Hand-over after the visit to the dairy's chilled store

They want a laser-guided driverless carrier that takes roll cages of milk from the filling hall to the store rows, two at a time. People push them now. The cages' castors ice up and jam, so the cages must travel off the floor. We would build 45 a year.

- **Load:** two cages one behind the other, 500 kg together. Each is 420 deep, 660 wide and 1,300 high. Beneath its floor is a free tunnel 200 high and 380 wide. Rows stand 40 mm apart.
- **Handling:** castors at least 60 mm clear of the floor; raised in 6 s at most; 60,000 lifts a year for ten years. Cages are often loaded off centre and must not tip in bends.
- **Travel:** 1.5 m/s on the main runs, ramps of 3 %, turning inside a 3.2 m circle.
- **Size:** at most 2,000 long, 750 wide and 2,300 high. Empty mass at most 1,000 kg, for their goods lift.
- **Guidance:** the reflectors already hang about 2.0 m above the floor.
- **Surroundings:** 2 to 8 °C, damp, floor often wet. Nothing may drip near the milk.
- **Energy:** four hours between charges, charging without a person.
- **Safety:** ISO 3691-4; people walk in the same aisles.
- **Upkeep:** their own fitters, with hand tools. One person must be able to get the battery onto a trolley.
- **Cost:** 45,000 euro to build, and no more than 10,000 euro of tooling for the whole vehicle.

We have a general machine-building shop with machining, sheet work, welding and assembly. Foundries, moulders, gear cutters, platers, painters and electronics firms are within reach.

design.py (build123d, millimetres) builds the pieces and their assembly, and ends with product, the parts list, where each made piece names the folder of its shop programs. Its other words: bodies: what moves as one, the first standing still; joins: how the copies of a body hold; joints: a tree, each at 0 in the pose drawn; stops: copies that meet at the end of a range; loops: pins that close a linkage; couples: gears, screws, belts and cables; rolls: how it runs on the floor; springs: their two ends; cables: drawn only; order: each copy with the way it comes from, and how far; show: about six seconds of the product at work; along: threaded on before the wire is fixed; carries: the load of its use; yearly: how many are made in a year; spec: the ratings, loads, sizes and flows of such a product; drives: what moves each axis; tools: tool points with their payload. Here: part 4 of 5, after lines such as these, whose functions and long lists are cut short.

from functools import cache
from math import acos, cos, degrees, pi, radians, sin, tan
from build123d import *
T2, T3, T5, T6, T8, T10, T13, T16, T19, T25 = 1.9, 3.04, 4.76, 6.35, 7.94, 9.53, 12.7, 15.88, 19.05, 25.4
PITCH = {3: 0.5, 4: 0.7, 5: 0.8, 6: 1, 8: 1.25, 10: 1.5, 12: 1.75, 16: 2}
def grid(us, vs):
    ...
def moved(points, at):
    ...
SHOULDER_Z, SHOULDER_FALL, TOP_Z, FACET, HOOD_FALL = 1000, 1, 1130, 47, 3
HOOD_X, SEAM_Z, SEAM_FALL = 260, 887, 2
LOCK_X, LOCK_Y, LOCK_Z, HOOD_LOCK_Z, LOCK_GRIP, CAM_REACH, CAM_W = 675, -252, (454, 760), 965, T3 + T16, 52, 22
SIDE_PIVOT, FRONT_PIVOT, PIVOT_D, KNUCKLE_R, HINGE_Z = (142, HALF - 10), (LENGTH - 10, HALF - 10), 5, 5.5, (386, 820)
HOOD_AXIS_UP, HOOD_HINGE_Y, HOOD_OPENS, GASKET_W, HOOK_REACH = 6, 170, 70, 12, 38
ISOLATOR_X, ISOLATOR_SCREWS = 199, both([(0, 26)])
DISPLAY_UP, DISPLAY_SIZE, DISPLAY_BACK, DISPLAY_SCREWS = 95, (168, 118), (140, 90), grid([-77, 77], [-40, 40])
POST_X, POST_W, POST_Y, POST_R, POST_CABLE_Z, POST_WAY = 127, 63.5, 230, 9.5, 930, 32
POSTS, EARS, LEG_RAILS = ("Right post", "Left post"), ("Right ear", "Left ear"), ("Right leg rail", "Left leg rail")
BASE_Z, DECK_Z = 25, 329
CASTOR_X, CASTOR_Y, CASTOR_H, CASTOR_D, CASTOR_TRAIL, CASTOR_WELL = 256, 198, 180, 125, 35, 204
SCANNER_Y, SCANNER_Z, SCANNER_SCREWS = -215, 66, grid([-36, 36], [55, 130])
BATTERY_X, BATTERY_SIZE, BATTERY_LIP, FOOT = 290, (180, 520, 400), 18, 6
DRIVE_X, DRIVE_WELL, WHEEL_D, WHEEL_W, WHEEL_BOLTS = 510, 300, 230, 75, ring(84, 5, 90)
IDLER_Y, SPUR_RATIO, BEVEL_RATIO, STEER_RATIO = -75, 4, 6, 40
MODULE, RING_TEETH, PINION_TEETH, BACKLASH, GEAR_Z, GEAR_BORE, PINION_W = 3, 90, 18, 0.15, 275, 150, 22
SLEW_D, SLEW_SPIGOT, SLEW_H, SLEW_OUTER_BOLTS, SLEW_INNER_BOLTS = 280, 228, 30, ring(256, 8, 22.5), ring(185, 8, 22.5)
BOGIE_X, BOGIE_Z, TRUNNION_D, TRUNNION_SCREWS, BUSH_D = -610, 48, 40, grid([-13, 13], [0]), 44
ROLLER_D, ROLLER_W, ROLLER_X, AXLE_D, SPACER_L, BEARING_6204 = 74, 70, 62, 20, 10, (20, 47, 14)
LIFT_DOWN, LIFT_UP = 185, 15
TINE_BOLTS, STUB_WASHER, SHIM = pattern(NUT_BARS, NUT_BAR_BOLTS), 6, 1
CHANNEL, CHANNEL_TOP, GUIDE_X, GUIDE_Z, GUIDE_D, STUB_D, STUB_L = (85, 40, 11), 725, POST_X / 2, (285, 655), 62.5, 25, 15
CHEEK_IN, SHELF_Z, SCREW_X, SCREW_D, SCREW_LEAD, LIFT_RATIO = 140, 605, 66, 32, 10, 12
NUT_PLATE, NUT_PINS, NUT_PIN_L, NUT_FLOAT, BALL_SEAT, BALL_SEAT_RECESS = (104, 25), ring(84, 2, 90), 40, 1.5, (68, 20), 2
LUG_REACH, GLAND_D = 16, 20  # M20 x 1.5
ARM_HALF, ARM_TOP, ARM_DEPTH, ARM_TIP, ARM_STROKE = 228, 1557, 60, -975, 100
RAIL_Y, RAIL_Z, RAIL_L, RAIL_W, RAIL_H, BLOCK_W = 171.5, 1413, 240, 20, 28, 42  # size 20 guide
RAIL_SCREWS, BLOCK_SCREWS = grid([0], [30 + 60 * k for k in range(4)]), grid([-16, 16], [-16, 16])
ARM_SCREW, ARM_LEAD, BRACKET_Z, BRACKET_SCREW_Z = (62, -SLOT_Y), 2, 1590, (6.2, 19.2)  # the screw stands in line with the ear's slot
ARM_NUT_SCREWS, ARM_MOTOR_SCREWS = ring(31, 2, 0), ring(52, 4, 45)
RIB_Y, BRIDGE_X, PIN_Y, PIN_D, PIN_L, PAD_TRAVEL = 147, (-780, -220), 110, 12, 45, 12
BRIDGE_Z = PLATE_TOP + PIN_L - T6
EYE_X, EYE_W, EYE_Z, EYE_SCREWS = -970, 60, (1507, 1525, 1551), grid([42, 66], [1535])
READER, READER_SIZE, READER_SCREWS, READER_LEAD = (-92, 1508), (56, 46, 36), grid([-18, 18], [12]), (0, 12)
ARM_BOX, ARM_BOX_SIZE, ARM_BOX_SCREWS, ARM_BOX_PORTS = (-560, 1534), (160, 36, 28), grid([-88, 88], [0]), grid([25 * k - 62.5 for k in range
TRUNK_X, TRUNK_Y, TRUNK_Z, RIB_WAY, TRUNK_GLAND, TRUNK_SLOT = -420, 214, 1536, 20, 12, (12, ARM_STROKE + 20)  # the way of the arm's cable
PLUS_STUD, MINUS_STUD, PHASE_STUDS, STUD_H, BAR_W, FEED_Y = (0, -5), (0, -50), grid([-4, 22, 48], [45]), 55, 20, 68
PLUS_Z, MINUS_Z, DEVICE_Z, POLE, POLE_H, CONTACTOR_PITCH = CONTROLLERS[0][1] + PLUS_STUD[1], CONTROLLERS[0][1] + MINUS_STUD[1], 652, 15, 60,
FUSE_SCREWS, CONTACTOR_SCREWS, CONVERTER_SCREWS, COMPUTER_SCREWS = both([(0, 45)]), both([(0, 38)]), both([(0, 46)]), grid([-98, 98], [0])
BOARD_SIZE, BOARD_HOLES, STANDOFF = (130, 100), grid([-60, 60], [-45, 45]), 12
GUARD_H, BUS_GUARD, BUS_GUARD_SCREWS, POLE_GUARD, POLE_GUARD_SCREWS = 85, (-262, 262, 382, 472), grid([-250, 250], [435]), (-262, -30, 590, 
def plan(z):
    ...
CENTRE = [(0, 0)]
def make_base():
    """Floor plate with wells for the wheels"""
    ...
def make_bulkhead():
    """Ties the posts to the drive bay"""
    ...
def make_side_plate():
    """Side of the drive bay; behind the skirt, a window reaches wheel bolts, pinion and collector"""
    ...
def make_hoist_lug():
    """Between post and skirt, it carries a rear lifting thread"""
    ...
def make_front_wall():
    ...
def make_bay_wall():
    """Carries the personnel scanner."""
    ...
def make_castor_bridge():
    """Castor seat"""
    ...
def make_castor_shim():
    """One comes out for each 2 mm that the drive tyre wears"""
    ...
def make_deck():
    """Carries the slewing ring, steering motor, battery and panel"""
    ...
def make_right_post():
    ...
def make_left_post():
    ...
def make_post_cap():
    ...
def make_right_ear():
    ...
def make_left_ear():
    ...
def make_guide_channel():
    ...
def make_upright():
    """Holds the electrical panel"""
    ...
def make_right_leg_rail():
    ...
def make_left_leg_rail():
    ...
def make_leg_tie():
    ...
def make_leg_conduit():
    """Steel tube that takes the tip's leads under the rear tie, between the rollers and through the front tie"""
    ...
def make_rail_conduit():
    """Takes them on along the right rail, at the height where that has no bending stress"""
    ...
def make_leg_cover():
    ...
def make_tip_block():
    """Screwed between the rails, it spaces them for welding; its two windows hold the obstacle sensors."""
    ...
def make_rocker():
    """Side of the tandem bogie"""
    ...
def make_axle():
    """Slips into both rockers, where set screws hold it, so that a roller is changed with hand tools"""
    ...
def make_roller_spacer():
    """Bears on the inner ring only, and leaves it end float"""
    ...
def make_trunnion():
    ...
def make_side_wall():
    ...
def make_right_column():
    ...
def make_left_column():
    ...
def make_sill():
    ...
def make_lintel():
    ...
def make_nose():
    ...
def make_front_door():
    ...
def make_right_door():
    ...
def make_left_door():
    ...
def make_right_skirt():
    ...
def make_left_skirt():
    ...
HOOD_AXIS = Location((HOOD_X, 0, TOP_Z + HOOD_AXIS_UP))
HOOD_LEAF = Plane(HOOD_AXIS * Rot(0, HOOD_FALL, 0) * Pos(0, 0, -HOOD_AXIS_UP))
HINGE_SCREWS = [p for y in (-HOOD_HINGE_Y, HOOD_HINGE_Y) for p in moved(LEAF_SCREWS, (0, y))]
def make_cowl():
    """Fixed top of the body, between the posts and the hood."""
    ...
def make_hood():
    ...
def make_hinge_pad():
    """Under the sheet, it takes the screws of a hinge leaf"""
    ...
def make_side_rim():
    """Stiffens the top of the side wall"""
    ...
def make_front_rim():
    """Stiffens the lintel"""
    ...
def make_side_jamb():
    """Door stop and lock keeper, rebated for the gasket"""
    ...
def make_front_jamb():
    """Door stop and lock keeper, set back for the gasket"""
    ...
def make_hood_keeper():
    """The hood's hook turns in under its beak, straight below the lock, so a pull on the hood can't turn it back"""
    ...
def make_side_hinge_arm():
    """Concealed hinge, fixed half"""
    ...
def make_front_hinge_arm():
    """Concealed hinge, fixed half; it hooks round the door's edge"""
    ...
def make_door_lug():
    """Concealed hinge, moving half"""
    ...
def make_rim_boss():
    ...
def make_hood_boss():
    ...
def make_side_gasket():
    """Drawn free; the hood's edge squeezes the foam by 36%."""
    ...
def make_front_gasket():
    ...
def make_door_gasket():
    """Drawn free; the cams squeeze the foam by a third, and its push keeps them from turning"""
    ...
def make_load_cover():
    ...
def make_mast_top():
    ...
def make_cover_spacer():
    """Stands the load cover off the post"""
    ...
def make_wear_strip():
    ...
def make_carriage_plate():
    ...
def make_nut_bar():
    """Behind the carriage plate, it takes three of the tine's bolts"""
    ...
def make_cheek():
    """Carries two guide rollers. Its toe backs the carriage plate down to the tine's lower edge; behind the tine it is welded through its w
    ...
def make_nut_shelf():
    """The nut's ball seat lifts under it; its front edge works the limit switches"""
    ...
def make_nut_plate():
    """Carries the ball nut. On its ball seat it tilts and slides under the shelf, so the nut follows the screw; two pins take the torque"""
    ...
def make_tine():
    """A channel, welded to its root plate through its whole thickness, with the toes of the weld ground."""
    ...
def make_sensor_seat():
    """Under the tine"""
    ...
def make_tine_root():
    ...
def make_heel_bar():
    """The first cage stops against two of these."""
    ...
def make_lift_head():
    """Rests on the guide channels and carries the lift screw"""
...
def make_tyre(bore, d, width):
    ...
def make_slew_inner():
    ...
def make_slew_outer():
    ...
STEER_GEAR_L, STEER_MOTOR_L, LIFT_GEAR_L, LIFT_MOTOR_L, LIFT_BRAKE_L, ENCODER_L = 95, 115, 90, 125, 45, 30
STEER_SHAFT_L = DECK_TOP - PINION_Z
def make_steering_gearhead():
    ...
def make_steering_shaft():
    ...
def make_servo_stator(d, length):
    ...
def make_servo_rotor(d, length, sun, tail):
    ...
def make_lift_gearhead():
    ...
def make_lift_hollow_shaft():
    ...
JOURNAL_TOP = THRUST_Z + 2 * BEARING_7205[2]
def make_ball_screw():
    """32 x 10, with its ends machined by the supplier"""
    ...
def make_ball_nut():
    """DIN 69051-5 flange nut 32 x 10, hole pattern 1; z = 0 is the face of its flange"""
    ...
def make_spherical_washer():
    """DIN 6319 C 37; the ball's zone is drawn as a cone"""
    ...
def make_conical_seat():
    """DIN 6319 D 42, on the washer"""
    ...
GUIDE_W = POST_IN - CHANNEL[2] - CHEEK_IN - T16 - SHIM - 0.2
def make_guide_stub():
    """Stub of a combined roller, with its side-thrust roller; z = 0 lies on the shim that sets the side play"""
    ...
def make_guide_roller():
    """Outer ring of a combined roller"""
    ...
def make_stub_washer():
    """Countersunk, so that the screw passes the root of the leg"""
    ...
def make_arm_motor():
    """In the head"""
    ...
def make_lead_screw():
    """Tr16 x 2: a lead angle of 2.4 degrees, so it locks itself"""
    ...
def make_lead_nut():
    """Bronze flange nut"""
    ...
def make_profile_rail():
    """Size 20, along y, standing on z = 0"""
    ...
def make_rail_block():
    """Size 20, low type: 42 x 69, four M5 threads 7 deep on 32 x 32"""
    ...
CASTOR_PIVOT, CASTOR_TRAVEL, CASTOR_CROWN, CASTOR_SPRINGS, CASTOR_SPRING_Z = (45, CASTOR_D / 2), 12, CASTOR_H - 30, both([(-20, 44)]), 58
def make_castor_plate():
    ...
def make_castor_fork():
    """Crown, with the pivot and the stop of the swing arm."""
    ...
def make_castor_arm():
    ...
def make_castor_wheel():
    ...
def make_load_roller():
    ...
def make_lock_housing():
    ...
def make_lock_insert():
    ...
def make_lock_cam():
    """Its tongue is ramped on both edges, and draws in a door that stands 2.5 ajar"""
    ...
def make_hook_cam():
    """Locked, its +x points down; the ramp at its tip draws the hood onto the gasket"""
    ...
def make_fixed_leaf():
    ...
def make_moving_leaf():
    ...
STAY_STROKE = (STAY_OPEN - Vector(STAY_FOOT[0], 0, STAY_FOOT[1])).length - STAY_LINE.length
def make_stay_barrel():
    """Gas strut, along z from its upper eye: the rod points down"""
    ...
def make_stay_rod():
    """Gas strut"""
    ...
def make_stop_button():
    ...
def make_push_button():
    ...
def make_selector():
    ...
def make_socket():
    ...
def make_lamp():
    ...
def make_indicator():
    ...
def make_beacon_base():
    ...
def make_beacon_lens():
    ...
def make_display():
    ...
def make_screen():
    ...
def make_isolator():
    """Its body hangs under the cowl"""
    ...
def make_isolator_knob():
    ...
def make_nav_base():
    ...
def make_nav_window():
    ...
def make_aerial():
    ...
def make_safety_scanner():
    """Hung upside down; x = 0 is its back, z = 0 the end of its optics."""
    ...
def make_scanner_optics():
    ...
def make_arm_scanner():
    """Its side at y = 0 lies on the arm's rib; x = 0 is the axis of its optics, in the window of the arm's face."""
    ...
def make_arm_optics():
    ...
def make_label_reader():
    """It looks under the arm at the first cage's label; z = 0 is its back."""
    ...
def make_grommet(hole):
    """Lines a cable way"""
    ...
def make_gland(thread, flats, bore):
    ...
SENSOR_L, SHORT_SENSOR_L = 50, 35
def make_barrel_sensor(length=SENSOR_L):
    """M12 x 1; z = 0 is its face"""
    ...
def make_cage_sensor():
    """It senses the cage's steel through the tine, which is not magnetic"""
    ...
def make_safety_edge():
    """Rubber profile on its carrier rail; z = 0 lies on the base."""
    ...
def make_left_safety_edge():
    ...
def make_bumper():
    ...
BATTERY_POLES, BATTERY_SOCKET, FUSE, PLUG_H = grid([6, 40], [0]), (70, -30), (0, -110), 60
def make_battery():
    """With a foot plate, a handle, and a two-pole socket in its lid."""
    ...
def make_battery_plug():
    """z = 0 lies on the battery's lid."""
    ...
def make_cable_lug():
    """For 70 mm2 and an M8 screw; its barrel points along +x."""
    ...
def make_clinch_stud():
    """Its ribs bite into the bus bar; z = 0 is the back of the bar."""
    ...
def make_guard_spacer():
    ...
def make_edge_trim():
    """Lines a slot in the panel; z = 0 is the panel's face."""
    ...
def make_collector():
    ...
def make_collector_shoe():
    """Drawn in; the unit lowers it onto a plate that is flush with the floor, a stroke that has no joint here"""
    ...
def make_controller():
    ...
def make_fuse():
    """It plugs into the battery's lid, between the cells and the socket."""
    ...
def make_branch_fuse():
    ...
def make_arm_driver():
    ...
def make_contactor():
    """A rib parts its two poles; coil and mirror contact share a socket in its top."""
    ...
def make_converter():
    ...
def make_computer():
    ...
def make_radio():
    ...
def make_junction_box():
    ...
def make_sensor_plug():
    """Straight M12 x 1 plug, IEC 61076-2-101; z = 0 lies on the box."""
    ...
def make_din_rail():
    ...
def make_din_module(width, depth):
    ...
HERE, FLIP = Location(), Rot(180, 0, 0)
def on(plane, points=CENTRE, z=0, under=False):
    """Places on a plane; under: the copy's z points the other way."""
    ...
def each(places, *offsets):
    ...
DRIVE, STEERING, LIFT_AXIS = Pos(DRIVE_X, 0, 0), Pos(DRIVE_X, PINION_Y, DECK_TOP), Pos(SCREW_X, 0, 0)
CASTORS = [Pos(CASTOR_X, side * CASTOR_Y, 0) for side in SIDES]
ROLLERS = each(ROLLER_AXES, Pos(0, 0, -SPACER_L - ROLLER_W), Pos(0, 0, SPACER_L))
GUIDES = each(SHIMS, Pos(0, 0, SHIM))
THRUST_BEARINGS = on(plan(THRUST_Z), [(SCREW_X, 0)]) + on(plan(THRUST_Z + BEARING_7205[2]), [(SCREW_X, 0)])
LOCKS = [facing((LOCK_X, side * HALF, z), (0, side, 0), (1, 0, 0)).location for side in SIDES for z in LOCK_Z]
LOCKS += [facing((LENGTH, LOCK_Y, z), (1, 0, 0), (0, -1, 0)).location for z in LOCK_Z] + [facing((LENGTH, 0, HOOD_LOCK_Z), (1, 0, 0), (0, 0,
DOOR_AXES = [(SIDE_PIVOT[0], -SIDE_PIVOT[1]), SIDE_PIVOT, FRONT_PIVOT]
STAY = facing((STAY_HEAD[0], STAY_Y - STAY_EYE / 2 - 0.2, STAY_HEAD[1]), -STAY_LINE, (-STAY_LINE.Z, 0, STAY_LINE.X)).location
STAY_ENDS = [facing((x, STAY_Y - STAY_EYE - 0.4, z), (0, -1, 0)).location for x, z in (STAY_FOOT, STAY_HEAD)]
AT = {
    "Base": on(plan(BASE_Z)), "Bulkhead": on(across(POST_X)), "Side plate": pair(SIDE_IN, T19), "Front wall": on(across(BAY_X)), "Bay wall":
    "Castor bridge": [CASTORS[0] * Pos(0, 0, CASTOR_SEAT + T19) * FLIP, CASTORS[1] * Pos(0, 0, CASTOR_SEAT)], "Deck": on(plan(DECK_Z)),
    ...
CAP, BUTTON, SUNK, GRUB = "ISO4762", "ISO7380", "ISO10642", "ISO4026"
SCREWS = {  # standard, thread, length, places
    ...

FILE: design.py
    "Cowl hinge screw": (SUNK, 5, 16, on(plan(TOP_Z + 5), [(HOOD_X - x, y) for x, y in HINGE_SCREWS])),
    "Hood hinge screw": (SUNK, 5, 16, on(HOOD_LEAF, HINGE_SCREWS, 5)),
    "Cam screw": (BUTTON, 5, 10, each(LOCKS, Pos(0, 0, -LOCK_GRIP - 3) * FLIP)),
    "Stay screw": (BUTTON, 6, 10, each(STAY_ENDS, Pos(0, 0, 1.6))),
}
AT |= {name: places for name, (*_, places) in SCREWS.items()}


def screw(name):
    return make_screw(*SCREWS[name][:3])

if __name__ == "__main__":
    assembly = Compound(children=[
        AT["Base"][0] * make_base(),  # Base-1
        AT["Bulkhead"][0] * make_bulkhead(),  # Bulkhead-1
        *[at * make_side_plate() for at in AT["Side plate"]],  # Side plate
        AT["Front wall"][0] * make_front_wall(),  # Front wall-1
        AT["Bay wall"][0] * make_bay_wall(),  # Bay wall-1
        *[at * make_castor_bridge() for at in AT["Castor bridge"]],  # Castor bridge
        *[at * make_castor_shim() for at in AT["Castor shim"]],  # Castor shim
        *[at * make_hoist_lug() for at in AT["Hoist lug"]],  # Hoist lug
        AT["Deck"][0] * make_deck(),  # Deck-1
        AT["Right post"][0] * make_right_post(),  # Right post-1
        AT["Left post"][0] * make_left_post(),  # Left post-1
        *[at * make_post_cap() for at in AT["Post cap"]],  # Post cap
        AT["Right ear"][0] * make_right_ear(),  # Right ear-1
        AT["Left ear"][0] * make_left_ear(),  # Left ear-1
        *[at * make_guide_channel() for at in AT["Guide channel"]],  # Guide channel
        *[at * make_upright() for at in AT["Upright"]],  # Upright
        AT["Right leg rail"][0] * make_right_leg_rail(),  # Right leg rail-1
        AT["Left leg rail"][0] * make_left_leg_rail(),  # Left leg rail-1
        *[at * make_leg_tie() for at in AT["Leg tie"]],  # Leg tie
        AT["Leg conduit"][0] * make_leg_conduit(),  # Leg conduit-1
        AT["Rail conduit"][0] * make_rail_conduit(),  # Rail conduit-1
        AT["Leg cover"][0] * make_leg_cover(),  # Leg cover-1
        AT["Tip block"][0] * make_tip_block(),  # Tip block-1
        *[at * make_rocker() for at in AT["Rocker"]],  # Rocker
        *[at * make_axle() for at in AT["Axle"]],  # Axle
        *[at * make_roller_spacer() for at in AT["Roller spacer"]],  # Roller spacer
        *[at * make_trunnion() for at in AT["Trunnion"]],  # Trunnion
        *[at * make_side_wall() for at in AT["Side wall"]],  # Side wall
        AT["Right column"][0] * make_right_column(),  # Right column-1
        AT["Left column"][0] * make_left_column(),  # Left column-1
        AT["Sill"][0] * make_sill(),  # Sill-1
        AT["Lintel"][0] * make_lintel(),  # Lintel-1
        AT["Nose"][0] * make_nose(),  # Nose-1
        AT["Cowl"][0] * make_cowl(),  # Cowl-1
        AT["Hood"][0] * make_hood(),  # Hood-1
        AT["Front door"][0] * make_front_door(),  # Front door-1
        AT["Right door"][0] * make_right_door(),  # Right door-1
        AT["Left door"][0] * make_left_door(),  # Left door-1
        AT["Right skirt"][0] * make_right_skirt(),  # Right skirt-1
        AT["Left skirt"][0] * make_left_skirt(),  # Left skirt-1
        *[at * make_side_rim() for at in AT["Side rim"]],  # Side rim
        AT["Front rim"][0] * make_front_rim(),  # Front rim-1
        *[at * make_side_jamb() for at in AT["Side jamb"]],  # Side jamb
        AT["Front jamb"][0] * make_front_jamb(),  # Front jamb-1
        AT["Hood keeper"][0] * make_hood_keeper(),  # Hood keeper-1
        *[at * make_hinge_pad() for at in AT["Hinge pad"]],  # Hinge pad
        *[at * make_side_hinge_arm() for at in AT["Side hinge arm"]],  # Side hinge arm
        *[at * make_front_hinge_arm() for at in AT["Front hinge arm"]],  # Front hinge arm
        *[at * make_door_lug() for at in AT["Door lug"]],  # Door lug
        AT["Rim boss"][0] * make_rim_boss(),  # Rim boss-1
        AT["Hood boss"][0] * make_hood_boss(),  # Hood boss-1
        *[at * make_side_gasket() for at in AT["Side gasket"]],  # Side gasket
        AT["Front gasket"][0] * make_front_gasket(),  # Front gasket-1
        *[at * make_door_gasket() for at in AT["Door gasket"]],  # Door gasket
        AT["Load cover"][0] * make_load_cover(),  # Load cover-1
        AT["Mast top"][0] * make_mast_top(),  # Mast top-1
        *[at * make_cover_spacer() for at in AT["Cover spacer"]],  # Cover spacer
        *[at * make_wear_strip() for at in AT["Wear strip"]],  # Wear strip
        AT["Carriage plate"][0] * make_carriage_plate(),  # Carriage plate-1
        *[at * make_cheek() for at in AT["Cheek"]],  # Cheek
        AT["Nut shelf"][0] * make_nut_shelf(),  # Nut shelf-1
        AT["Nut plate"][0] * make_nut_plate(),  # Nut plate-1
        AT["Tine"][0] * make_tine(),  # Tine-1
        AT["Tine root"][0] * make_tine_root(),  # Tine root-1
        *[at * make_nut_bar() for at in AT["Nut bar"]],  # Nut bar
        *[at * make_sensor_seat() for at in AT["Sensor seat"]],  # Sensor seat
        *[at * make_heel_bar() for at in AT["Heel bar"]],  # Heel bar
        AT["Lift head"][0] * make_lift_head(),  # Lift head-1
        AT["Thrust housing"][0] * make_thrust_housing(),  # Thrust housing-1
        AT["Lantern"][0] * make_lantern(),  # Lantern-1
        AT["Ring gear"][0] * make_ring_gear(),  # Ring gear-1
        AT["Pinion"][0] * make_pinion(),  # Pinion-1
        AT["Head tray"][0] * make_head_tray(),  # Head tray-1
        AT["Head beam"][0] * make_head_beam(),  # Head beam-1
        *[at * make_head_lug() for at in AT["Head lug"]],  # Head lug
        AT["Head top"][0] * make_head_top(),  # Head top-1
        AT["Pedestal"][0] * make_pedestal(),  # Pedestal-1
        AT["Pedestal plate"][0] * make_pedestal_plate(),  # Pedestal plate-1
        *[at * make_scanner_spacer() for at in AT["Scanner spacer"]],  # Scanner spacer
        AT["Lid frame"][0] * make_lid_frame(),  # Lid frame-1
        AT["Lid"][0] * make_lid(),  # Lid-1
        AT["Arm root"][0] * make_arm_root(),  # Arm root-1
        AT["Arm tray"][0] * make_arm_tray(),  # Arm tray-1
        *[at * make_arm_rib() for at in AT["Arm rib"]],  # Arm rib
        *[at * make_spring_bridge() for at in AT["Spring bridge"]],  # Spring bridge
        AT["Tip housing"][0] * make_tip_housing(),  # Tip housing-1
        AT["Arm face"][0] * make_arm_face(),  # Arm face-1
        AT["Nut bracket"][0] * make_nut_bracket(),  # Nut bracket-1
        AT["Pressure plate"][0] * make_pressure_plate(),  # Pressure plate-1
        AT["Pad"][0] * make_pad(),  # Pad-1
        *[at * make_shoulder_screw(PIN_L) for at in AT["Pad pin"]],  # Pad pin
        *[at * make_nylon_nut(10, 16, 8.4, 11.4) for at in AT["Pad nut"]],  # Pad nut
        *[at * make_pad_spring() for at in AT["Pad spring"]],  # Pad spring
        *[at * make_cable_tray() for at in AT["Cable tray"]],  # Cable tray
        AT["Panel"][0] * make_panel(),  # Panel-1
        *[at * make_bus_bar() for at in AT["Bus bar"]],  # Bus bar
        *[at * make_link_bar() for at in AT["Link bar"]],  # Link bar
        AT["Bus guard"][0] * make_bus_guard(),  # Bus guard-1
        AT["Contactor guard"][0] * make_contactor_guard(),  # Contactor guard-1
        AT["Relay board"][0] * make_relay_board(),  # Relay board-1
        *[at * make_runner() for at in AT["Runner"]],  # Runner
        *[at * make_battery_guide() for at in AT["Battery guide"]],  # Battery guide
        *[at * make_battery_stop() for at in AT["Battery stop"]],  # Battery stop
        AT["Gear case"][0] * make_gear_case(),  # Gear case-1
        AT["Wheel shaft"][0] * make_wheel_shaft(),  # Wheel shaft-1
        AT["Idler shaft"][0] * make_idler_shaft(),  # Idler shaft-1
        AT["Traction rotor"][0] * make_traction_rotor(),  # Traction rotor-1
        AT["Traction stator"][0] * make_traction_stator(),  # Traction stator-1
        AT["Traction brake"][0] * make_can(100, BRAKE_TOP - MOTOR_TOP, 15, BRAKE_TOP - MOTOR_TOP, 1),  # Traction brake-1
        AT["Traction encoder"][0] * make_can(58, ENCODER_L, 15, 16, 2),  # Traction encoder-1
        *[at * make_ring(40, 68, 19) for at in AT["Wheel bearing"]],  # Wheel bearing
        AT["Shaft seal"][0] * make_ring(40, 62, 5),  # Shaft seal-1
        AT["Wheel centre"][0] * make_wheel_centre(),  # Wheel centre-1
        AT["Drive tyre"][0] * make_tyre(186, WHEEL_D, WHEEL_W),  # Drive tyre-1
        AT["Slew inner ring"][0] * make_slew_inner(),  # Slew inner ring-1
        AT["Slew outer ring"][0] * make_slew_outer(),  # Slew outer ring-1
        AT["Steering gearhead"][0] * make_steering_gearhead(),  # Steering gearhead-1
        AT["Steering shaft"][0] * make_steering_shaft(),  # Steering shaft-1
        AT["Steering stator"][0] * make_servo_stator(70, STEER_MOTOR_L),  # Steering stator-1
        AT["Steering rotor"][0] * make_servo_rotor(70, STEER_MOTOR_L, STEER_GEAR_L - 46, 15),  # Steering rotor-1
        AT["Steering encoder"][0] * make_can(58, ENCODER_L, 12, 16, 2),  # Steering encoder-1
        AT["Pinion washer"][0] * make_ring(6.6, 28, 3),  # Pinion washer-1
        *[at * make_key() for at in AT["Key"]],  # Key
        AT["Ball screw"][0] * make_ball_screw(),  # Ball screw-1
        AT["Ball nut"][0] * make_ball_nut(),  # Ball nut-1
        AT["Spherical washer"][0] * make_spherical_washer(),  # Spherical washer-1
        AT["Conical seat"][0] * make_conical_seat(),  # Conical seat-1
        *[at * make_shoulder_screw(NUT_PIN_L) for at in AT["Nut pin"]],  # Nut pin
        *[at * make_ring(13, 24, 2.5) for at in AT["Nut pin washer"]],  # Nut pin washer
        *[at * make_ring(25, 36, 15) for at in AT["Thrust inner ring"]],  # Thrust inner ring
        *[at * make_ring(36.1, 52, 15) for at in AT["Thrust outer ring"]],  # Thrust outer ring
        AT["Lock nut"][0] * make_lock_nut(),  # Lock nut-1
        AT["Lift gearhead"][0] * make_lift_gearhead(),  # Lift gearhead-1
        AT["Lift hollow shaft"][0] * make_lift_hollow_shaft(),  # Lift hollow shaft-1
        AT["Lift stator"][0] * make_servo_stator(80, LIFT_MOTOR_L),  # Lift stator-1
        AT["Lift rotor"][0] * make_servo_rotor(80, LIFT_MOTOR_L, LIFT_GEAR_L - 46, LIFT_BRAKE_L + 15),  # Lift rotor-1
        AT["Lift brake"][0] * make_can(78, LIFT_BRAKE_L, 12, LIFT_BRAKE_L),  # Lift brake-1
        AT["Lift encoder"][0] * make_can(58, ENCODER_L, 12, 16, 1),  # Lift encoder-1
        *[at * make_buffer() for at in AT["Buffer"]],  # Buffer
        *[at * make_ring(STUB_D, 35, SHIM) for at in AT["Guide shim"]],  # Guide shim
        *[at * make_guide_stub() for at in AT["Guide stub"]],  # Guide stub
        *[at * make_guide_roller() for at in AT["Guide roller"]],  # Guide roller
        *[at * make_stub_washer() for at in AT["Stub washer"]],  # Stub washer
        AT["Arm motor"][0] * make_arm_motor(),  # Arm motor-1
        AT["Lead screw"][0] * make_lead_screw(),  # Lead screw-1
        AT["Lead nut"][0] * make_lead_nut(),  # Lead nut-1
        *[at * make_profile_rail() for at in AT["Profile rail"]],  # Profile rail
        *[at * make_rail_block() for at in AT["Rail block"]],  # Rail block
        *[at * make_castor_plate() for at in AT["Castor plate"]],  # Castor plate
        *[at * make_castor_fork() for at in AT["Castor fork"]],  # Castor fork
        *[at * make_castor_arm() for at in AT["Castor arm"]],  # Castor arm
        *[at * make_ring(21, 32, CASTOR_CROWN - CASTOR_SPRING_Z) for at in AT["Castor spring"]],  # Castor spring
        *[at * make_castor_wheel() for at in AT["Castor wheel"]],  # Castor wheel
        *[at * make_load_roller() for at in AT["Load roller"]],  # Load roller
        *[at * make_ring(20, 28.6, 14) for at in AT["Roller inner ring"]],  # Roller inner ring
        *[at * make_ring(28.7, 47, 14) for at in AT["Roller outer ring"]],  # Roller outer ring
        *[at * make_ring(TRUNNION_D, BUSH_D + 0.04, 12) for at in AT["Bogie bush"]],  # Bogie bush
        *[at * make_dowel() for at in AT["Hinge pin"]],  # Hinge pin
        *[at * make_lock_housing() for at in AT["Lock housing"]],  # Lock housing
        *[at * make_lock_insert() for at in AT["Lock insert"]],  # Lock insert
        *[at * make_lock_cam() for at in AT["Lock cam"]],  # Lock cam
        AT["Hook cam"][0] * make_hook_cam(),  # Hook cam-1
        *[at * make_nut(22, 27, 5) for at in AT["Lock ring"]],  # Lock ring
        *[at * make_fixed_leaf() for at in AT["Fixed leaf"]],  # Fixed leaf
        *[at * make_moving_leaf() for at in AT["Moving leaf"]],  # Moving leaf
        AT["Stay barrel"][0] * make_stay_barrel(),  # Stay barrel-1
        AT["Stay rod"][0] * make_stay_rod(),  # Stay rod-1
        *[at * make_ring(6.4, 18, 1.6) for at in AT["Stay washer"]],  # Stay washer
        *[at * make_stop_button() for at in AT["Stop button"]],  # Stop button
        *[at * make_push_button() for at in AT["Black button"]],  # Black button
        AT["White button"][0] * make_push_button(),  # White button-1
        AT["Key switch"][0] * make_selector(),  # Key switch-1
        AT["Selector"][0] * make_selector(),  # Selector-1
        AT["Pendant socket"][0] * make_socket(),  # Pendant socket-1
        AT["Beacon base"][0] * make_beacon_base(),  # Beacon base-1
        AT["Beacon lens"][0] * make_beacon_lens(),  # Beacon lens-1
        AT["Lamp"][0] * make_lamp(),  # Lamp-1
        *[at * make_indicator() for at in AT["Indicator"]],  # Indicator
        *[at * make_nut(22, 27, 6) for at in AT["Ring nut"]],  # Ring nut
        AT["Display"][0] * make_display(),  # Display-1
        AT["Screen"][0] * make_screen(),  # Screen-1
        AT["Isolator"][0] * make_isolator(),  # Isolator-1
        AT["Isolator knob"][0] * make_isolator_knob(),  # Isolator knob-1
        AT["Navigation scanner"][0] * make_nav_base(),  # Navigation scanner-1
        AT["Navigation window"][0] * make_nav_window(),  # Navigation window-1
        *[at * make_aerial() for at in AT["Aerial"]],  # Aerial
        AT["Radio"][0] * make_radio(),  # Radio-1
        AT["Safety scanner"][0] * make_safety_scanner(),  # Safety scanner-1
        AT["Scanner optics"][0] * make_scanner_optics(),  # Scanner optics-1
        AT["Arm scanner"][0] * make_arm_scanner(),  # Arm scanner-1
        AT["Arm optics"][0] * make_arm_optics(),  # Arm optics-1
        AT["Label reader"][0] * make_label_reader(),  # Label reader-1
        AT["Junction box"][0] * make_junction_box(),  # Junction box-1
        *[at * make_sensor_plug() for at in AT["Sensor plug"]],  # Sensor plug
        *[at * make_barrel_sensor() for at in AT["Proximity switch"]],  # Proximity switch
        *[at * make_barrel_sensor(SHORT_SENSOR_L) for at in AT["Pad switch"]],  # Pad switch
        *[at * make_barrel_sensor() for at in AT["Tip sensor"]],  # Tip sensor
        *[at * make_nut(12, 18, 6) for at in AT["Sensor nut"]],  # Sensor nut
        *[at * make_grommet(POST_WAY) for at in AT["Grommet"]],  # Grommet
        *[at * make_gland(GLAND_D, 24, 7.2) for at in AT["Gland"]],  # Gland
        *[at * make_edge_trim() for at in AT["Edge trim"]],  # Edge trim
        AT["Small gland"][0] * make_gland(TRUNK_GLAND, 15, 6.2),  # Small gland-1
        AT["Small grommet"][0] * make_grommet(RIB_WAY),  # Small grommet-1
        *[at * make_cage_sensor() for at in AT["Cage sensor"]],  # Cage sensor
        AT["Right safety edge"][0] * make_safety_edge(),  # Right safety edge-1
        AT["Left safety edge"][0] * make_left_safety_edge(),  # Left safety edge-1
        AT["Bumper"][0] * make_bumper(),  # Bumper-1
        AT["Battery"][0] * make_battery(),  # Battery-1
        AT["Battery plug"][0] * make_battery_plug(),  # Battery plug-1
        AT["Collector"][0] * make_collector(),  # Collector-1
        *[at * make_collector_shoe() for at in AT["Collector shoe"]],  # Collector shoe
        *[at * make_controller() for at in AT["Motor controller"]],  # Motor controller
        AT["Fuse"][0] * make_fuse(),  # Fuse-1
        *[at * make_branch_fuse() for at in AT["Branch fuse"]],  # Branch fuse
        AT["Arm driver"][0] * make_arm_driver(),  # Arm driver-1
        *[at * make_contactor() for at in AT["Contactor"]],  # Contactor
        AT["Converter"][0] * make_converter(),  # Converter-1
        AT["Computer"][0] * make_computer(),  # Computer-1
        AT["DIN rail"][0] * make_din_rail(),  # DIN rail-1
        AT["Safety controller"][0] * make_din_module(60, 85),  # Safety controller-1
        AT["Input module"][0] * make_din_module(60, 70),  # Input module-1
        AT["Terminal block"][0] * make_din_module(60, 50),  # Terminal block-1
        *[at * make_cable_lug() for at in AT["Cable lug"]],  # Cable lug
        *[at * make_clinch_stud() for at in AT["Clinch stud"]],  # Clinch stud
        *[at * make_guard_spacer() for at in AT["Guard spacer"]],  # Guard spacer
        *[at * make_nylon_nut(8, 13, 6.8, 9.2) for at in AT["Lug nut"]],  # Lug nut
        *[at * make_nylon_nut(5, 8, 4.7, 6.2) for at in AT["Mast top nut"]],  # Mast top nut
        *[at * make_ring(3, 4.2, STANDOFF) for at in AT["Standoff"]],  # Standoff
        *[at * screw("Trunnion screw") for at in AT["Trunnion screw"]],  # Trunnion screw
        *[at * screw("Axle screw") for at in AT["Axle screw"]],  # Axle screw
        *[at * screw("Tip screw") for at in AT["Tip screw"]],  # Tip screw
        *[at * screw("Leg cover screw") for at in AT["Leg cover screw"]],  # Leg cover screw
        *[at * screw("Bumper screw") for at in AT["Bumper screw"]],  # Bumper screw
        *[at * screw("Castor screw") for at in AT["Castor screw"]],  # Castor screw
        *[at * screw("Collector screw") for at in AT["Collector screw"]],  # Collector screw
        *[at * screw("Scanner screw") for at in AT["Scanner screw"]],  # Scanner screw
        *[at * screw("Edge screw") for at in AT["Edge screw"]],  # Edge screw
        *[at * screw("Wheel bolt") for at in AT["Wheel bolt"]],  # Wheel bolt
        *[at * screw("Inner slew bolt") for at in AT["Inner slew bolt"]],  # Inner slew bolt
        *[at * screw("Outer slew bolt") for at in AT["Outer slew bolt"]],  # Outer slew bolt
        *[at * screw("Steering screw") for at in AT["Steering screw"]],  # Steering screw
        AT["Pinion screw"][0] * screw("Pinion screw"),  # Pinion screw-1
        *[at * screw("Tine bolt") for at in AT["Tine bolt"]],  # Tine bolt
        *[at * screw("Heel screw") for at in AT["Heel screw"]],  # Heel screw
        *[at * screw("Cage sensor screw") for at in AT["Cage sensor screw"]],  # Cage sensor screw
        *[at * screw("Stub screw") for at in AT["Stub screw"]],  # Stub screw
        *[at * screw("Ball nut screw") for at in AT["Ball nut screw"]],  # Ball nut screw
        *[at * screw("Lift head bolt") for at in AT["Lift head bolt"]],  # Lift head bolt
        *[at * screw("Cartridge bolt") for at in AT["Cartridge bolt"]],  # Cartridge bolt
        *[at * screw("Strip screw") for at in AT["Strip screw"]],  # Strip screw
        *[at * screw("Cover screw") for at in AT["Cover screw"]],  # Cover screw
        *[at * screw("Mast top screw") for at in AT["Mast top screw"]],  # Mast top screw
        *[at * screw("Skirt screw") for at in AT["Skirt screw"]],  # Skirt screw
        *[at * screw("Rear skirt screw") for at in AT["Rear skirt screw"]],  # Rear skirt screw
        *[at * screw("Rail screw") for at in AT["Rail screw"]],  # Rail screw
        *[at * screw("Block screw") for at in AT["Block screw"]],  # Block screw
        *[at * screw("Bracket screw") for at in AT["Bracket screw"]],  # Bracket screw
        *[at * screw("Lead nut screw") for at in AT["Lead nut screw"]],  # Lead nut screw
        *[at * screw("Arm motor screw") for at in AT["Arm motor screw"]],  # Arm motor screw
        *[at * screw("Arm scanner screw") for at in AT["Arm scanner screw"]],  # Arm scanner screw
        *[at * screw("Junction box screw") for at in AT["Junction box screw"]],  # Junction box screw
        *[at * screw("Reader screw") for at in AT["Reader screw"]],  # Reader screw
        *[at * screw("Head bolt") for at in AT["Head bolt"]],  # Head bolt
        *[at * screw("Radio screw") for at in AT["Radio screw"]],  # Radio screw
        *[at * screw("Head top screw") for at in AT["Head top screw"]],  # Head top screw
        *[at * screw("Lid screw") for at in AT["Lid screw"]],  # Lid screw
        *[at * screw("Navigation screw") for at in AT["Navigation screw"]],  # Navigation screw
        *[at * screw("Runner screw") for at in AT["Runner screw"]],  # Runner screw
        *[at * screw("Battery bolt") for at in AT["Battery bolt"]],  # Battery bolt
        *[at * screw("Fuse screw") for at in AT["Fuse screw"]],  # Fuse screw
        *[at * screw("Panel screw") for at in AT["Panel screw"]],  # Panel screw
        *[at * screw("Tray screw") for at in AT["Tray screw"]],  # Tray screw
        *[at * screw("Lug screw") for at in AT["Lug screw"]],  # Lug screw
        *[at * screw("Device screw") for at in AT["Device screw"]],  # Device screw
        *[at * screw("Bus screw") for at in AT["Bus screw"]],  # Bus screw
        *[at * screw("Guard screw") for at in AT["Guard screw"]],  # Guard screw
        *[at * screw("DIN screw") for at in AT["DIN screw"]],  # DIN screw
        *[at * screw("Board screw") for at in AT["Board screw"]],  # Board screw
        *[at * screw("Isolator screw") for at in AT["Isolator screw"]],  # Isolator screw
        *[at * screw("Display screw") for at in AT["Display screw"]],  # Display screw
        *[at * screw("Cowl hinge screw") for at in AT["Cowl hinge screw"]],  # Cowl hinge screw
        *[at * screw("Hood hinge screw") for at in AT["Hood hinge screw"]],  # Hood hinge screw
        *[at * screw("Cam screw") for at in AT["Cam screw"]],  # Cam screw
        *[at * screw("Stay screw") for at in AT["Stay screw"]],  # Stay screw
    ])


# ================================================================ Pieces
YELLOW, S355, S235, STAINLESS, ALUMINIUM = "#e6cc08 paint", "structural steel S355", "mild steel S235", "stainless steel 304", "aluminium 6061-T6"
BLACK, GREY, STEEL = "black plastic", "grey paint", "steel"


def copies(*names):
    """All copies of these pieces."""
    return [f"{name}-{k + 1}" for name in names for k in range(len(AT[name]))]


def some(name, *numbers):
    return [f"{name}-{k}" for k in numbers]


def made(material, finish, *names, **more):
    return {name: {"folder": name.lower().replace(" ", "_"), "material": material, "finish": finish, **more} for name in names}


def bought(name, finish, grams, threads=None, material=None):
    return {"bought": name, "finish": finish, "grams": grams} | ({"threads": threads} if threads else {}) | ({"material": material} if material else {})


def threads(d, points, z0, z1, plane=Plane.XY, pitch=None, male=False):
    """From the mouth of each hole (or the head of each stud) at z0, to z1."""
    spot = lambda u, v, z: list(plane.from_local_coords((u, v, z)))
    return [{"male": male, "d": d, "pitch": pitch or PITCH[d], "from": spot(u, v, z0), "to": spot(u, v, z1)} for u, v in points]


WHEEL_DRIVE = "wheel drive: 24 V 1.5 kW AC motor, 16 Nm brake, safety encoder with two outputs and 24:1 spur-bevel gearbox"
STEER_DRIVE = "steering gearmotor: 24 V 0.3 kW servo, multi-turn absolute safety encoder with two outputs and 40:1 planetary gearbox"
LIFT_DRIVE = "lift gearmotor: 24 V 0.75 kW servo, 4 Nm brake, encoder and 12:1 planetary gearbox with hollow shaft"
ARM_DRIVE = "linear actuator: 24 V 120 W motor with planetary head, encoder, end switches, thrust bearing, Tr16x2 lead screw and nut"
BALL_SCREW, SLEWING_RING = "ball screw 32x10 with flange nut and wipers", "sealed four-point slewing ring bearing 150x280"
CASTOR = "sprung swing-arm swivel castor 125x40, polyurethane, 400 kg; preload 1.8 kN, 65 N/mm, 12 mm travel"
LOCK, HINGE, STRUT, ARM_SCANNER = "quarter-turn lock, 8 mm square", "butt hinge 50x70, black", "damped gas spring 19/8, 200 N", "obstacle laser scanner 24 V 4 W"
GUIDE, RAIL, THRUST = "combined roller bearing 62.5 with stub", "profile rail guide size 20 with two blocks", "angular contact bearing 7205 B 2RS, 25x52x15"
NAVIGATION, SAFETY, DISPLAY = "laser navigation scanner 24 V 12 W, Ethernet", "safety laser scanner 24 V 8 W, 270 deg", "touch display 5.7 inch 24 V 6 W"
ISOLATOR, COLLECTOR, WHEEL = "battery isolator 250 A with red knob", "extending charging collector 24 V 200 A, 30 mm stroke", "drive wheel 230x75, polyurethane on cast iron"
STEM_THREAD, SENSOR_THREAD = threads(22, CENTRE, 0, -20, pitch=1.5, male=True), threads(12, CENTRE, SENSOR_L - 4, 0, pitch=1, male=True)

PIECES = {
    **made(S355, YELLOW, "Base", "Bulkhead", "Side plate", "Front wall", "Bay wall", "Castor bridge", "Deck", *POSTS, "Post cap", *EARS, "Guide channel", *LEG_RAILS, "Leg tie", "Tip block", "Hoist lug",
           "Carriage plate", "Cheek", "Nut shelf", "Lift head", "Head beam", "Arm root", "Arm rib", "Nut bracket", "Nut bar", "Side hinge arm", "Front hinge arm", "Door lug"),
    **made(S235, YELLOW, "Upright", "Side wall", "Right column", "Left column", "Sill", "Lintel", "Nose", "Cowl", "Hood", "Front door", "Right door", "Left door", "Right skirt", "Left skirt",
           "Side rim", "Front rim", "Side jamb", "Front jamb", "Hood keeper", "Hinge pad", "Rim boss", "Hood boss", "Load cover", "Mast top",
           "Head tray", "Head lug", "Head top", "Pedestal", "Pedestal plate", "Arm tray", "Spring bridge", "Tip housing", "Arm face", "Leg conduit", "Rail conduit", "Battery guide"),
    **made(S355, "zinc steel", "Rocker", "Battery stop"), **made(S235, "dark grey paint", "Leg cover"), **made(S235, "zinc steel", "Panel"), **made("galvanised steel DX51D", "zinc steel", "Cable tray", "Castor shim"),
    **made("steel C45", "blackened steel", "Trunnion", "Thrust housing", "Roller spacer", "Nut plate"), **made("hardened shaft steel", STEEL, "Axle"), **made("alloy steel 42CrMo4", "blackened steel", "Ring gear", "Pinion"),
    **made(STAINLESS, "stainless steel", "Tine", "Tine root", "Sensor seat", "Pad spring"),
    **made(ALUMINIUM, "aluminium", "Heel bar", "Lantern", "Cover spacer", "Scanner spacer", "Lid frame"), **made("aluminium 5052-H32", "aluminium", "Pressure plate"),
    **made("HDPE", "#1f8a55 plastic", "Wear strip", "Runner"), **made("HDPE", "#2fae8c plastic", "Lid"),
    **made("foam", "black rubber", "Side gasket", "Front gasket", "Door gasket"), **made("rubber NR", "#6fae8e rubber", "Pad"),
    **made("copper", "copper", "Bus bar", "Link bar"), **made("acrylic", "clear", "Bus guard", "Contactor guard"), **made("FR4", "green", "Relay board"),
    "Gear case": bought(WHEEL_DRIVE, "dark grey paint", 19000, threads(8, SLEW_INNER_BOLTS, GEAR_Z, GEAR_Z - 19)),
    "Wheel shaft": bought(WHEEL_DRIVE, STEEL, 3200, threads(10, WHEEL_BOLTS, HUB_Y, -24, DRIVE_AXLE)), "Idler shaft": bought(WHEEL_DRIVE, STEEL, 1300),
    "Traction rotor": bought(WHEEL_DRIVE, STEEL, 6500), "Traction stator": bought(WHEEL_DRIVE, "black paint", 13500), "Traction brake": bought(WHEEL_DRIVE, "zinc steel", 2400),
    "Traction encoder": bought(WHEEL_DRIVE, BLACK, 200), "Wheel bearing": bought(WHEEL_DRIVE, STEEL, 280), "Shaft seal": bought(WHEEL_DRIVE, "black rubber", 15),
    "Wheel centre": bought(WHEEL, "dark grey paint", 5200), "Drive tyre": bought(WHEEL, "#8a4a22 plastic", 1300),
    "Slew inner ring": bought(SLEWING_RING, STEEL, 4000), "Slew outer ring": bought(SLEWING_RING, STEEL, 6000, threads(10, SLEW_OUTER_BOLTS, DECK_Z - GEAR_Z - T19, DECK_Z - GEAR_Z - T19 - SLEW_H)),
    "Steering gearhead": bought(STEER_DRIVE, "#c8321e paint", 1700), "Steering shaft": bought(STEER_DRIVE, STEEL, 900, threads(6, CENTRE, 0.5 - STEER_SHAFT_L, 18 - STEER_SHAFT_L)),
    "Steering stator": bought(STEER_DRIVE, "black paint", 1500), "Steering rotor": bought(STEER_DRIVE, STEEL, 650), "Steering encoder": bought(STEER_DRIVE, BLACK, 200),
    "Pinion washer": bought("shaft end washer 6.6x28x3", STEEL, 14), "Key": bought("parallel key DIN 6885 A 6x6x20", STEEL, 5),
    "Ball screw": bought(BALL_SCREW, STEEL, 3100, threads(25, CENTRE, JOURNAL_TOP - 1, JOURNAL_TOP + 11, pitch=1.5, male=True)), "Ball nut": bought(BALL_SCREW, STEEL, 1100),
    "Thrust inner ring": bought(THRUST, STEEL, 50), "Thrust outer ring": bought(THRUST, STEEL, 85), "Lock nut": bought("self-locking slotted bearing nut GUK M25x1.5", STEEL, 35, threads(25, CENTRE, 0, 10.5, pitch=1.5)),
    "Lift gearhead": bought(LIFT_DRIVE, "#c8321e paint", 2600), "Lift hollow shaft": bought(LIFT_DRIVE, STEEL, 1050), "Lift stator": bought(LIFT_DRIVE, "black paint", 2300),
    "Lift rotor": bought(LIFT_DRIVE, STEEL, 950), "Lift brake": bought(LIFT_DRIVE, "zinc steel", 900), "Lift encoder": bought(LIFT_DRIVE, BLACK, 200),
    "Buffer": bought("rubber buffer 18x15 with M6 stud", "black rubber", 10, threads(6, CENTRE, 0, -12, male=True)),
    "Pad pin": bought("shoulder screw ISO 7379, 12x45, M10", "blackened steel", 60, threads(10, CENTRE, 0, -16, male=True)),
    "Nut pin": bought("shoulder screw ISO 7379, 12x40, M10", "blackened steel", 56, threads(10, CENTRE, 0, -16, male=True)), "Nut pin washer": {"bought": "ISO7089 M12"},
    "Spherical washer": bought("spherical washer DIN 6319 C 37, hardened", STEEL, 180), "Conical seat": bought("conical seat DIN 6319 D 42, hardened", STEEL, 190),
    "Pad nut": {"bought": "ISO7040 M10"}, "Lug nut": {"bought": "ISO7040 M8"}, "Mast top nut": {"bought": "ISO7040 M5"}, "Guide shim": bought("shim ring DIN 988, 25x35x1", STEEL, 4),
    "Guide stub": bought(GUIDE, STEEL, 260, threads(10, CENTRE, -STUB_L, 6)), "Guide roller": bought(GUIDE, STEEL, 360), "Stub washer": bought("countersunk end washer 36x6 for M10", "zinc steel", 39),
    "Arm motor": bought(ARM_DRIVE, "black paint", 850), "Lead screw": bought(ARM_DRIVE, STEEL, 400), "Lead nut": bought(ARM_DRIVE, "bronze", 100, threads(4, ARM_NUT_SCREWS, 0, 8)),
    "Profile rail": bought(RAIL, STEEL, 500), "Rail block": bought(RAIL, STEEL, 240, threads(5, BLOCK_SCREWS, RAIL_H, RAIL_H - 7)),
    "Castor plate": bought(CASTOR, "zinc steel", 1200), "Castor fork": bought(CASTOR, "zinc steel", 1400), "Castor arm": bought(CASTOR, "zinc steel", 550),
    "Castor spring": bought(CASTOR, "blackened steel", 180), "Castor wheel": bought(CASTOR, "#8a4a22 plastic", 1400),
    "Load roller": bought("load roller 74x70, polyurethane on a steel core", "#8a4a22 plastic", 700), "Roller inner ring": {"bought": "BEARING 6204"}, "Roller outer ring": {"bought": "BEARING 6204"},
    "Bogie bush": bought("wrapped plain bush 40x44x12", "bronze", 24), "Hinge pin": {"bought": "ISO2338 5x12"},
    "Lock housing": bought(LOCK, "chrome", 30, threads(22, CENTRE, 0, 1 - LOCK_GRIP, pitch=1.5, male=True)), "Lock insert": bought(LOCK, "chrome", 22, threads(5, CENTRE, -LOCK_GRIP - 2.8, -LOCK_GRIP + 9)),
    "Lock cam": bought("ramped cam 52 mm for quarter-turn lock", "zinc steel", 24), "Lock ring": bought("thin nut M22x1.5", "zinc steel", 10, threads(22, CENTRE, 0, 5, pitch=1.5)),
    "Hook cam": bought("hook cam for quarter-turn lock", "zinc steel", 32),
    "Fixed leaf": bought(HINGE, "black paint", 65), "Moving leaf": bought(HINGE, "black paint", 55), "Stay barrel": bought(STRUT, "black paint", 200), "Stay rod": bought(STRUT, "chrome", 140),
    "Stay washer": bought("large washer ISO 7093 M6", "zinc steel", 3),
    "Stop button": bought("emergency stop button 22 mm, two NC contacts, 24 V 4 A", "red plastic", 70, STEM_THREAD), "Black button": bought("push button 22 mm black, 24 V", BLACK, 35, STEM_THREAD),
    "White button": bought("lit push button 22 mm white, 24 V", "white plastic", 35, STEM_THREAD), "Key switch": bought("key switch 22 mm, 24 V", "chrome", 60, STEM_THREAD),
    "Selector": bought("selector switch 22 mm, 24 V", BLACK, 40, STEM_THREAD), "Pendant socket": bought("panel socket 22 mm, 8 poles, with cap", "chrome", 40, STEM_THREAD),
    "Lamp": bought("panel-mount signal lamp with sounder 22 mm, LED, 24 V 1 W", "white plastic", 35, STEM_THREAD), "Ring nut": bought("ring nut M22x1.5", BLACK, 4, threads(22, CENTRE, 0, 6, pitch=1.5)),
    "Beacon base": bought("panel-mount flashing beacon 22 mm, LED, 24 V 2 W", BLACK, 40, STEM_THREAD + threads(27, CENTRE, 13, 19, pitch=1, male=True)),
    "Indicator": bought("oval direction indicator, panel mount 22 mm, LED, 24 V 1 W", "#f2e6b0 plastic", 40, STEM_THREAD),
    "Beacon lens": bought("screw-on dome lens M27x1", "#f2e6b0 plastic", 6, threads(27, CENTRE, 13, 20.5, pitch=1)),
    "Display": bought(DISPLAY, "light grey plastic", 620, threads(4, DISPLAY_SCREWS, 0, 7)), "Screen": bought(DISPLAY, "#b9c6f0 plastic", 40),
    "Isolator": bought(ISOLATOR, "dark grey plastic", 520, threads(5, ISOLATOR_SCREWS, -T3, -T3 - 12) + threads(8, CENTRE, 30, 44, male=True)),
    "Isolator knob": bought("red mushroom knob M8", "#a01820 plastic", 30, threads(8, CENTRE, 30, 46)),
    "Navigation scanner": bought(NAVIGATION, "#454b66 paint", 2200), "Navigation window": bought(NAVIGATION, "#25262e plastic", 500),
    "Grommet": bought("rubber grommet for a 32 mm hole", "black rubber", 5, material="rubber EPDM"),
    "Gland": bought("cable gland M20x1.5", BLACK, 12, threads(GLAND_D, CENTRE, 0, -12, pitch=1.5, male=True)),
    "Small grommet": bought("rubber grommet for a 20 mm hole", "black rubber", 3, material="rubber EPDM"),
    "Small gland": bought("cable gland M12x1.5", BLACK, 5, threads(TRUNK_GLAND, CENTRE, 0, -12, pitch=1.5, male=True)),

    "Aerial": bought("WLAN aerial with bulkhead stud M10x1", BLACK, 30, threads(10, CENTRE, 0, -16, pitch=1, male=True)), "Radio": bought("WLAN client 24 V 5 W", GREY, 350),
    "Safety scanner": bought(SAFETY, "#e8c000 paint", 1000, threads(6, SCANNER_SCREWS, 0, 14, Plane.YZ)), "Scanner optics": bought(SAFETY, BLACK, 200),
    "Arm scanner": bought(ARM_SCANNER, "orange plastic", 220, threads(4, EYE_SCREWS, 0, -10, Plane.XZ)), "Arm optics": bought(ARM_SCANNER, BLACK, 40),
    "Label reader": bought("fixed code reader 24 V 3 W", BLACK, 150, threads(4, READER_SCREWS, 0, 9)),
    "Junction box": bought("sensor junction box, 6 x M12", BLACK, 190, threads(12, ARM_BOX_PORTS, ARM_BOX_SIZE[2], ARM_BOX_SIZE[2] - 10, pitch=1)),
    "Sensor plug": bought("moulded M12 plug, straight, A-coded", BLACK, 12, threads(12, CENTRE, 0, -9, pitch=1, male=True)),
    "Proximity switch": bought("inductive proximity switch M12x1, 4 mm range, 24 V", "chrome", 28, SENSOR_THREAD),
    "Pad switch": bought("short inductive proximity switch M12x1, 10 mm range on all metals, 24 V", "chrome", 20, threads(12, CENTRE, SHORT_SENSOR_L - 4, 0, pitch=1, male=True)),
    "Tip sensor": bought("photoelectric sensor M12x1, 24 V", "chrome", 28, SENSOR_THREAD),
    "Sensor nut": {"bought": "ISO4035 M12x1"}, "Cage sensor": bought("flat magnetic field sensor for steel objects, 24 V", BLACK, 45),
    "Right safety edge": bought("safety edge 722 long on aluminium rail, 24 V, right", BLACK, 420), "Left safety edge": bought("safety edge 722 long on aluminium rail, 24 V, left", BLACK, 420),
    "Bumper": bought("safety bumper 290 long on aluminium rail, 24 V", BLACK, 330),
    "Battery": bought("lithium iron phosphate battery 24 V 210 Ah in a steel case, with BMS protection, thermistors and heater", "#2e5f8f paint", 80000,
                      threads(5, moved(FUSE_SCREWS, FUSE), BATTERY_SIZE[2], BATTERY_SIZE[2] - 9)),
    "Battery plug": bought("two-pole battery plug 24 V 320 A, keyed, for 70 mm2", GREY, 350), "Cable lug": bought("tubular cable lug 70 mm2, M8", "copper", 38),
    "Clinch stud": bought("self-clinching stud M8x20, ribbed", "zinc steel", 9, threads(8, CENTRE, T5, 20, male=True)),
    "Guard spacer": bought("insulating spacer M5x85, male and female, polyamide", "white plastic", 13, threads(5, CENTRE, 0, -6, male=True) + threads(5, CENTRE, GUARD_H, GUARD_H - 10)),
    "Edge trim": bought("rubber edge trim for 6 mm plate, 300 long", "black rubber", 12, material="rubber EPDM"),
    "Arm driver": bought("DC motor driver 24 V 20 A with current limit, CAN, safe torque off", "dark grey plastic", 250), "Branch fuse": bought("fuse 25 A in holder", BLACK, 45),
    "Collector": bought(COLLECTOR, BLACK, 1100), "Collector shoe": bought(COLLECTOR, "copper", 130),
    "Motor controller": bought("three-phase motor controller 24 V 150 A, CAN, safe torque off", "dark grey plastic", 1300, threads(8, [PLUS_STUD, MINUS_STUD], STUD_H, STUD_H - 19)),
    "Fuse": bought("fuse 200 A in holder", BLACK, 180), "Contactor": bought("sealed DC contactor 250 A with mirror contact, coil 24 V", GREY, 480, threads(8, grid([-POLE, POLE], [0]), POLE_H, POLE_H - 19)),
    "Converter": bought("DC/DC converter 24 V to 24 V 400 W, fused", "aluminium", 450),
    "Computer": bought("vehicle computer 24 V 15 W, CAN and Ethernet", "aluminium", 900), "DIN rail": bought("top-hat rail 35x7.5 EN 60715", "zinc steel", 75),
    "Safety controller": bought("safety controller 24 V 5 W with drive monitor for two encoders and rail clip", "#e8c000 plastic", 320), "Input module": bought("CAN input/output module 24 V 3 W with rail clip", "light grey plastic", 200),
    "Terminal block": bought("fused terminal block 24 V 20 A with rail clip", "orange plastic", 150), "Standoff": {"bought": f"STANDOFF M3x{STANDOFF}"},
    **{name: {"bought": f"{standard} M{d}x{length}"} for name, (standard, d, length, _) in SCREWS.items()},
}

# ================================================================ Bodies and joints
DOORS = ("right door", "left door", "front door")
LOCK_ON = [door for door in DOORS for _ in LOCK_Z] + ["hood"]


def lock_fixed(*numbers):
    return some("Lock housing", *numbers) + some("Lock ring", *numbers)


CAMS = copies("Lock cam", "Hook cam")
CONSOLE_PARTS = copies("Key switch", "Black button", "White button", "Selector", "Pendant socket")
BODIES = {
    "chassis": copies("Base"),
    "swivel": copies("Gear case", "Traction stator", "Traction brake", "Traction encoder", "Wheel bearing", "Shaft seal", "Slew inner ring", "Ring gear", "Inner slew bolt"),
    "drive wheel": copies("Wheel shaft", "Wheel centre", "Drive tyre", "Wheel bolt"), "idler": copies("Idler shaft"), "traction rotor": copies("Traction rotor"),
    "pinion": copies("Pinion", "Steering shaft", "Pinion washer", "Pinion screw") + ["Key-1"], "steering rotor": copies("Steering rotor"),
    "carriage": copies("Carriage plate", "Cheek", "Nut shelf", "Nut bar", "Tine", "Tine root", "Sensor seat", "Heel bar", "Ball nut", "Nut plate", "Spherical washer", "Conical seat", "Nut pin", "Nut pin washer",
                       "Guide shim", "Guide stub", "Stub washer", "Cage sensor", "Tine bolt", "Heel screw", "Cage sensor screw", "Stub screw", "Ball nut screw"),
    "lift screw": copies("Ball screw", "Thrust inner ring", "Lock nut", "Lift hollow shaft") + ["Key-2"], "lift rotor": copies("Lift rotor"),
    **{f"guide roller {k}": some("Guide roller", k) for k in (1, 2, 3, 4)},
    "arm": copies("Arm root", "Arm tray", "Arm rib", "Spring bridge", "Tip housing", "Arm face", "Nut bracket", "Lead nut", "Profile rail", "Rail screw", "Bracket screw", "Lead nut screw", "Arm scanner", "Arm scanner screw",
                  "Arm optics", "Label reader", "Reader screw", "Junction box", "Junction box screw", "Sensor plug", "Pad spring", "Pad switch", "Small gland", "Small grommet")
    + ["Stop button-3", "Lamp-1"] + some("Sensor nut", 6, 7) + some("Ring nut", 10, 12),
    "arm screw": copies("Lead screw"), "pad": copies("Pressure plate", "Pad", "Pad pin", "Pad nut"),
    "bogie": copies("Rocker", "Axle", "Axle screw", "Roller spacer", "Roller inner ring", "Bogie bush"),
    **{f"roller {k}": some("Load roller", k) + some("Roller outer ring", 2 * k - 1, 2 * k) for k in (1, 2, 3, 4)},
    **{f"castor {k}": some("Castor fork", k) + some("Castor spring", 2 * k - 1, 2 * k) for k in (1, 2)},
    **{f"castor arm {k}": some("Castor arm", k) for k in (1, 2)}, **{f"castor wheel {k}": some("Castor wheel", k) for k in (1, 2)},
    **{door: [f"{door.capitalize()}-1"] + some("Door lug", 2 * k + 1, 2 * k + 2) + lock_fixed(2 * k + 1, 2 * k + 2) for k, door in enumerate(DOORS)},
    "hood": copies("Hood", "Hood boss", "Moving leaf", "Hood hinge screw", "Display", "Screen", "Display screw") + CONSOLE_PARTS + some("Ring nut", *range(1, 8)) + some("Hinge pad", 2, 4) + lock_fixed(7) + ["Stay washer-2", "Stay screw-2"],
    **{f"lock {k}": [f"Lock insert-{k}", CAMS[k - 1], f"Cam screw-{k}"] for k in range(1, 8)},
    "strut": copies("Stay barrel"), "strut rod": copies("Stay rod"),
}


def joint(name, kind, parent, body, place, limits=None, **more):
    """Along the z axis of that place."""
    return {"name": name, "type": kind, "on": parent, "moves": body, "at": list(place.position), "axis": list(Plane(place).z_dir), **({"range": limits} if limits else {}), **more}


SIDE_DOOR_OPENS, FRONT_DOOR_OPENS, BOGIE_ROCKS = 94, 98, 7
CASTOR_SWINGS = degrees(CASTOR_TRAVEL / (CASTOR_PIVOT[0] + CASTOR_TRAIL))
ABOUT_Y = Rot(-90, 0, 0)
JOINTS = [
    joint("steering", "hinge", "chassis", "swivel", AT["Slew inner ring"][0], [-90, 90]),
    joint("traction", "hinge", "swivel", "drive wheel", AT["Drive tyre"][0]),
    joint("idler", "hinge", "swivel", "idler", AT["Idler shaft"][0] * Pos(0, 0, CASE_Z)),
    joint("traction rotor", "hinge", "swivel", "traction rotor", DRIVE * Pos(0, 0, MOTOR_Z)),
    joint("pinion", "hinge", "chassis", "pinion", STEERING),
    joint("steering rotor", "hinge", "chassis", "steering rotor", AT["Steering rotor"][0]),
    joint("lift", "slide", "chassis", "carriage", AT["Ball nut"][0], [-LIFT_DOWN, LIFT_UP]),
    joint("lift screw", "hinge", "chassis", "lift screw", THRUST_BEARINGS[1]),
    joint("lift rotor", "hinge", "chassis", "lift rotor", AT["Lift rotor"][0]),
    *(joint(f"guide roller {k + 1}", "hinge", "carriage", f"guide roller {k + 1}", at * Pos(0, 0, GUIDE_W / 2)) for k, at in enumerate(GUIDES)),
    joint("stabiliser", "slide", "chassis", "arm", AT["Lead nut"][0], [-ARM_STROKE, 0]),
    joint("arm screw", "hinge", "chassis", "arm screw", AT["Lead screw"][0]),
    joint("pad", "slide", "arm", "pad", Pos(sum(BRIDGE_X) / 2, 0, BRIDGE_Z), [0, PAD_TRAVEL]),
    joint("bogie", "hinge", "chassis", "bogie", Pos(BOGIE_X, 0, BOGIE_Z) * ABOUT_Y, [-BOGIE_ROCKS, BOGIE_ROCKS], holds_by="load"),  # it is the floor that rocks it
    *(joint(f"roller {k + 1}", "hinge", "bogie", f"roller {k + 1}", at * Pos(0, 0, ROLLER_W / 2)) for k, at in enumerate(ROLLERS)),
    *(joint(f"castor {k + 1}", "hinge", "chassis", f"castor {k + 1}", at * Pos(0, 0, CASTOR_H - 15)) for k, at in enumerate(CASTORS)),
    *(joint(f"castor arm {k + 1}", "hinge", f"castor {k + 1}", f"castor arm {k + 1}", at * Pos(CASTOR_PIVOT[0], 0, CASTOR_PIVOT[1]) * ABOUT_Y, [0, CASTOR_SWINGS]) for k, at in enumerate(CASTORS)),
    *(joint(f"castor wheel {k + 1}", "hinge", f"castor arm {k + 1}", f"castor wheel {k + 1}", at) for k, at in enumerate(AT["Castor wheel"])),
    *(joint(door, "hinge", "chassis", door, Pos(*DOOR_AXES[k], HINGE_Z[0]) * (HERE if k else FLIP), [0, FRONT_DOOR_OPENS if k == 2 else SIDE_DOOR_OPENS],
            after={f"lock {2 * k + 1}": 90, f"lock {2 * k + 2}": 90}, holds_by="hand") for k, door in enumerate(DOORS)),
    joint("hood", "hinge", "chassis", "hood", HOOD_AXIS * Rot(90, 0, 0), [0, HOOD_OPENS], after={"lock 7": 90}, holds_by=["Stay barrel-1", "Stay rod-1"]),
    *(joint(f"lock {k + 1}", "hinge", LOCK_ON[k], f"lock {k + 1}", at * (FLIP if LOCK_ON[k] in DOORS[1:] else HERE), [0, 90], holds_by=[f"Lock insert-{k + 1}", f"Lock housing-{k + 1}"])
      for k, at in enumerate(LOCKS)),  # every cam unlocks upward
    joint("strut", "hinge", "hood", "strut", STAY * ABOUT_Y),
    joint("strut rod", "slide", "strut", "strut rod", STAY, [-20, STAY_STROKE]),
]

COUPLES = [
    {"follows": "idler", "drive": "traction", "ratio": BEVEL_RATIO, "between": ["Idler shaft-1", "Wheel shaft-1"], "unit": True},
    {"follows": "traction rotor", "drive": "idler", "ratio": -SPUR_RATIO, "between": ["Traction rotor-1", "Idler shaft-1"], "unit": True},
    {"follows": "pinion", "drive": "steering", "ratio": -RING_TEETH / PINION_TEETH, "between": ["Pinion-1", "Ring gear-1"]},
    {"follows": "steering rotor", "drive": "pinion", "ratio": STEER_RATIO, "between": ["Steering rotor-1", "Steering shaft-1"], "unit": True},
    {"follows": "lift screw", "drive": "lift", "ratio": -360 / SCREW_LEAD, "between": ["Ball screw-1", "Ball nut-1"], "unit": True},
    {"follows": "lift rotor", "drive": "lift screw", "ratio": LIFT_RATIO, "between": ["Lift rotor-1", "Lift hollow shaft-1"], "unit": True},
    {"follows": "arm screw", "drive": "stabiliser", "ratio": -360 / ARM_LEAD, "between": ["Lead screw-1", "Lead nut-1"], "unit": True},
]

# Traction 4.8 Nm x 24 x 0.92; steering 0.95 Nm x 200 x 0.85; lift 2.4 Nm x 12 x 0.8 on a 10 mm lead; arm 1.25 Nm x 0.26 on a 2 mm lead.
DRIVES = [
    {"joint": "traction", "by": ["Traction stator-1", "Traction rotor-1"], "rated": 105, "peak": 250, "speed": 750, "brake": True},
    {"joint": "steering", "by": ["Steering stator-1", "Steering rotor-1"], "rated": 150, "peak": 300, "speed": 75},
    {"joint": "lift", "by": ["Lift stator-1", "Lift rotor-1"], "rated": 12000, "peak": 20000, "speed": 40, "brake": True},
    {"joint": "stabiliser", "by": ["Arm motor-1", "Lead screw-1"], "rated": 1000, "peak": 2000, "speed": 30},
]


# ================================================================ Joins: MAG fillet welds unless another kind is named
def joined(kind, these, those):
    """Many to one, or pair by pair."""
    these, those = (copies(*([v] if isinstance(v, str) else v)) if isinstance(v, (str, tuple)) else v for v in (these, those))
    return [[a, those[k * len(those) // len(these)], kind] for k, a in enumerate(these)]
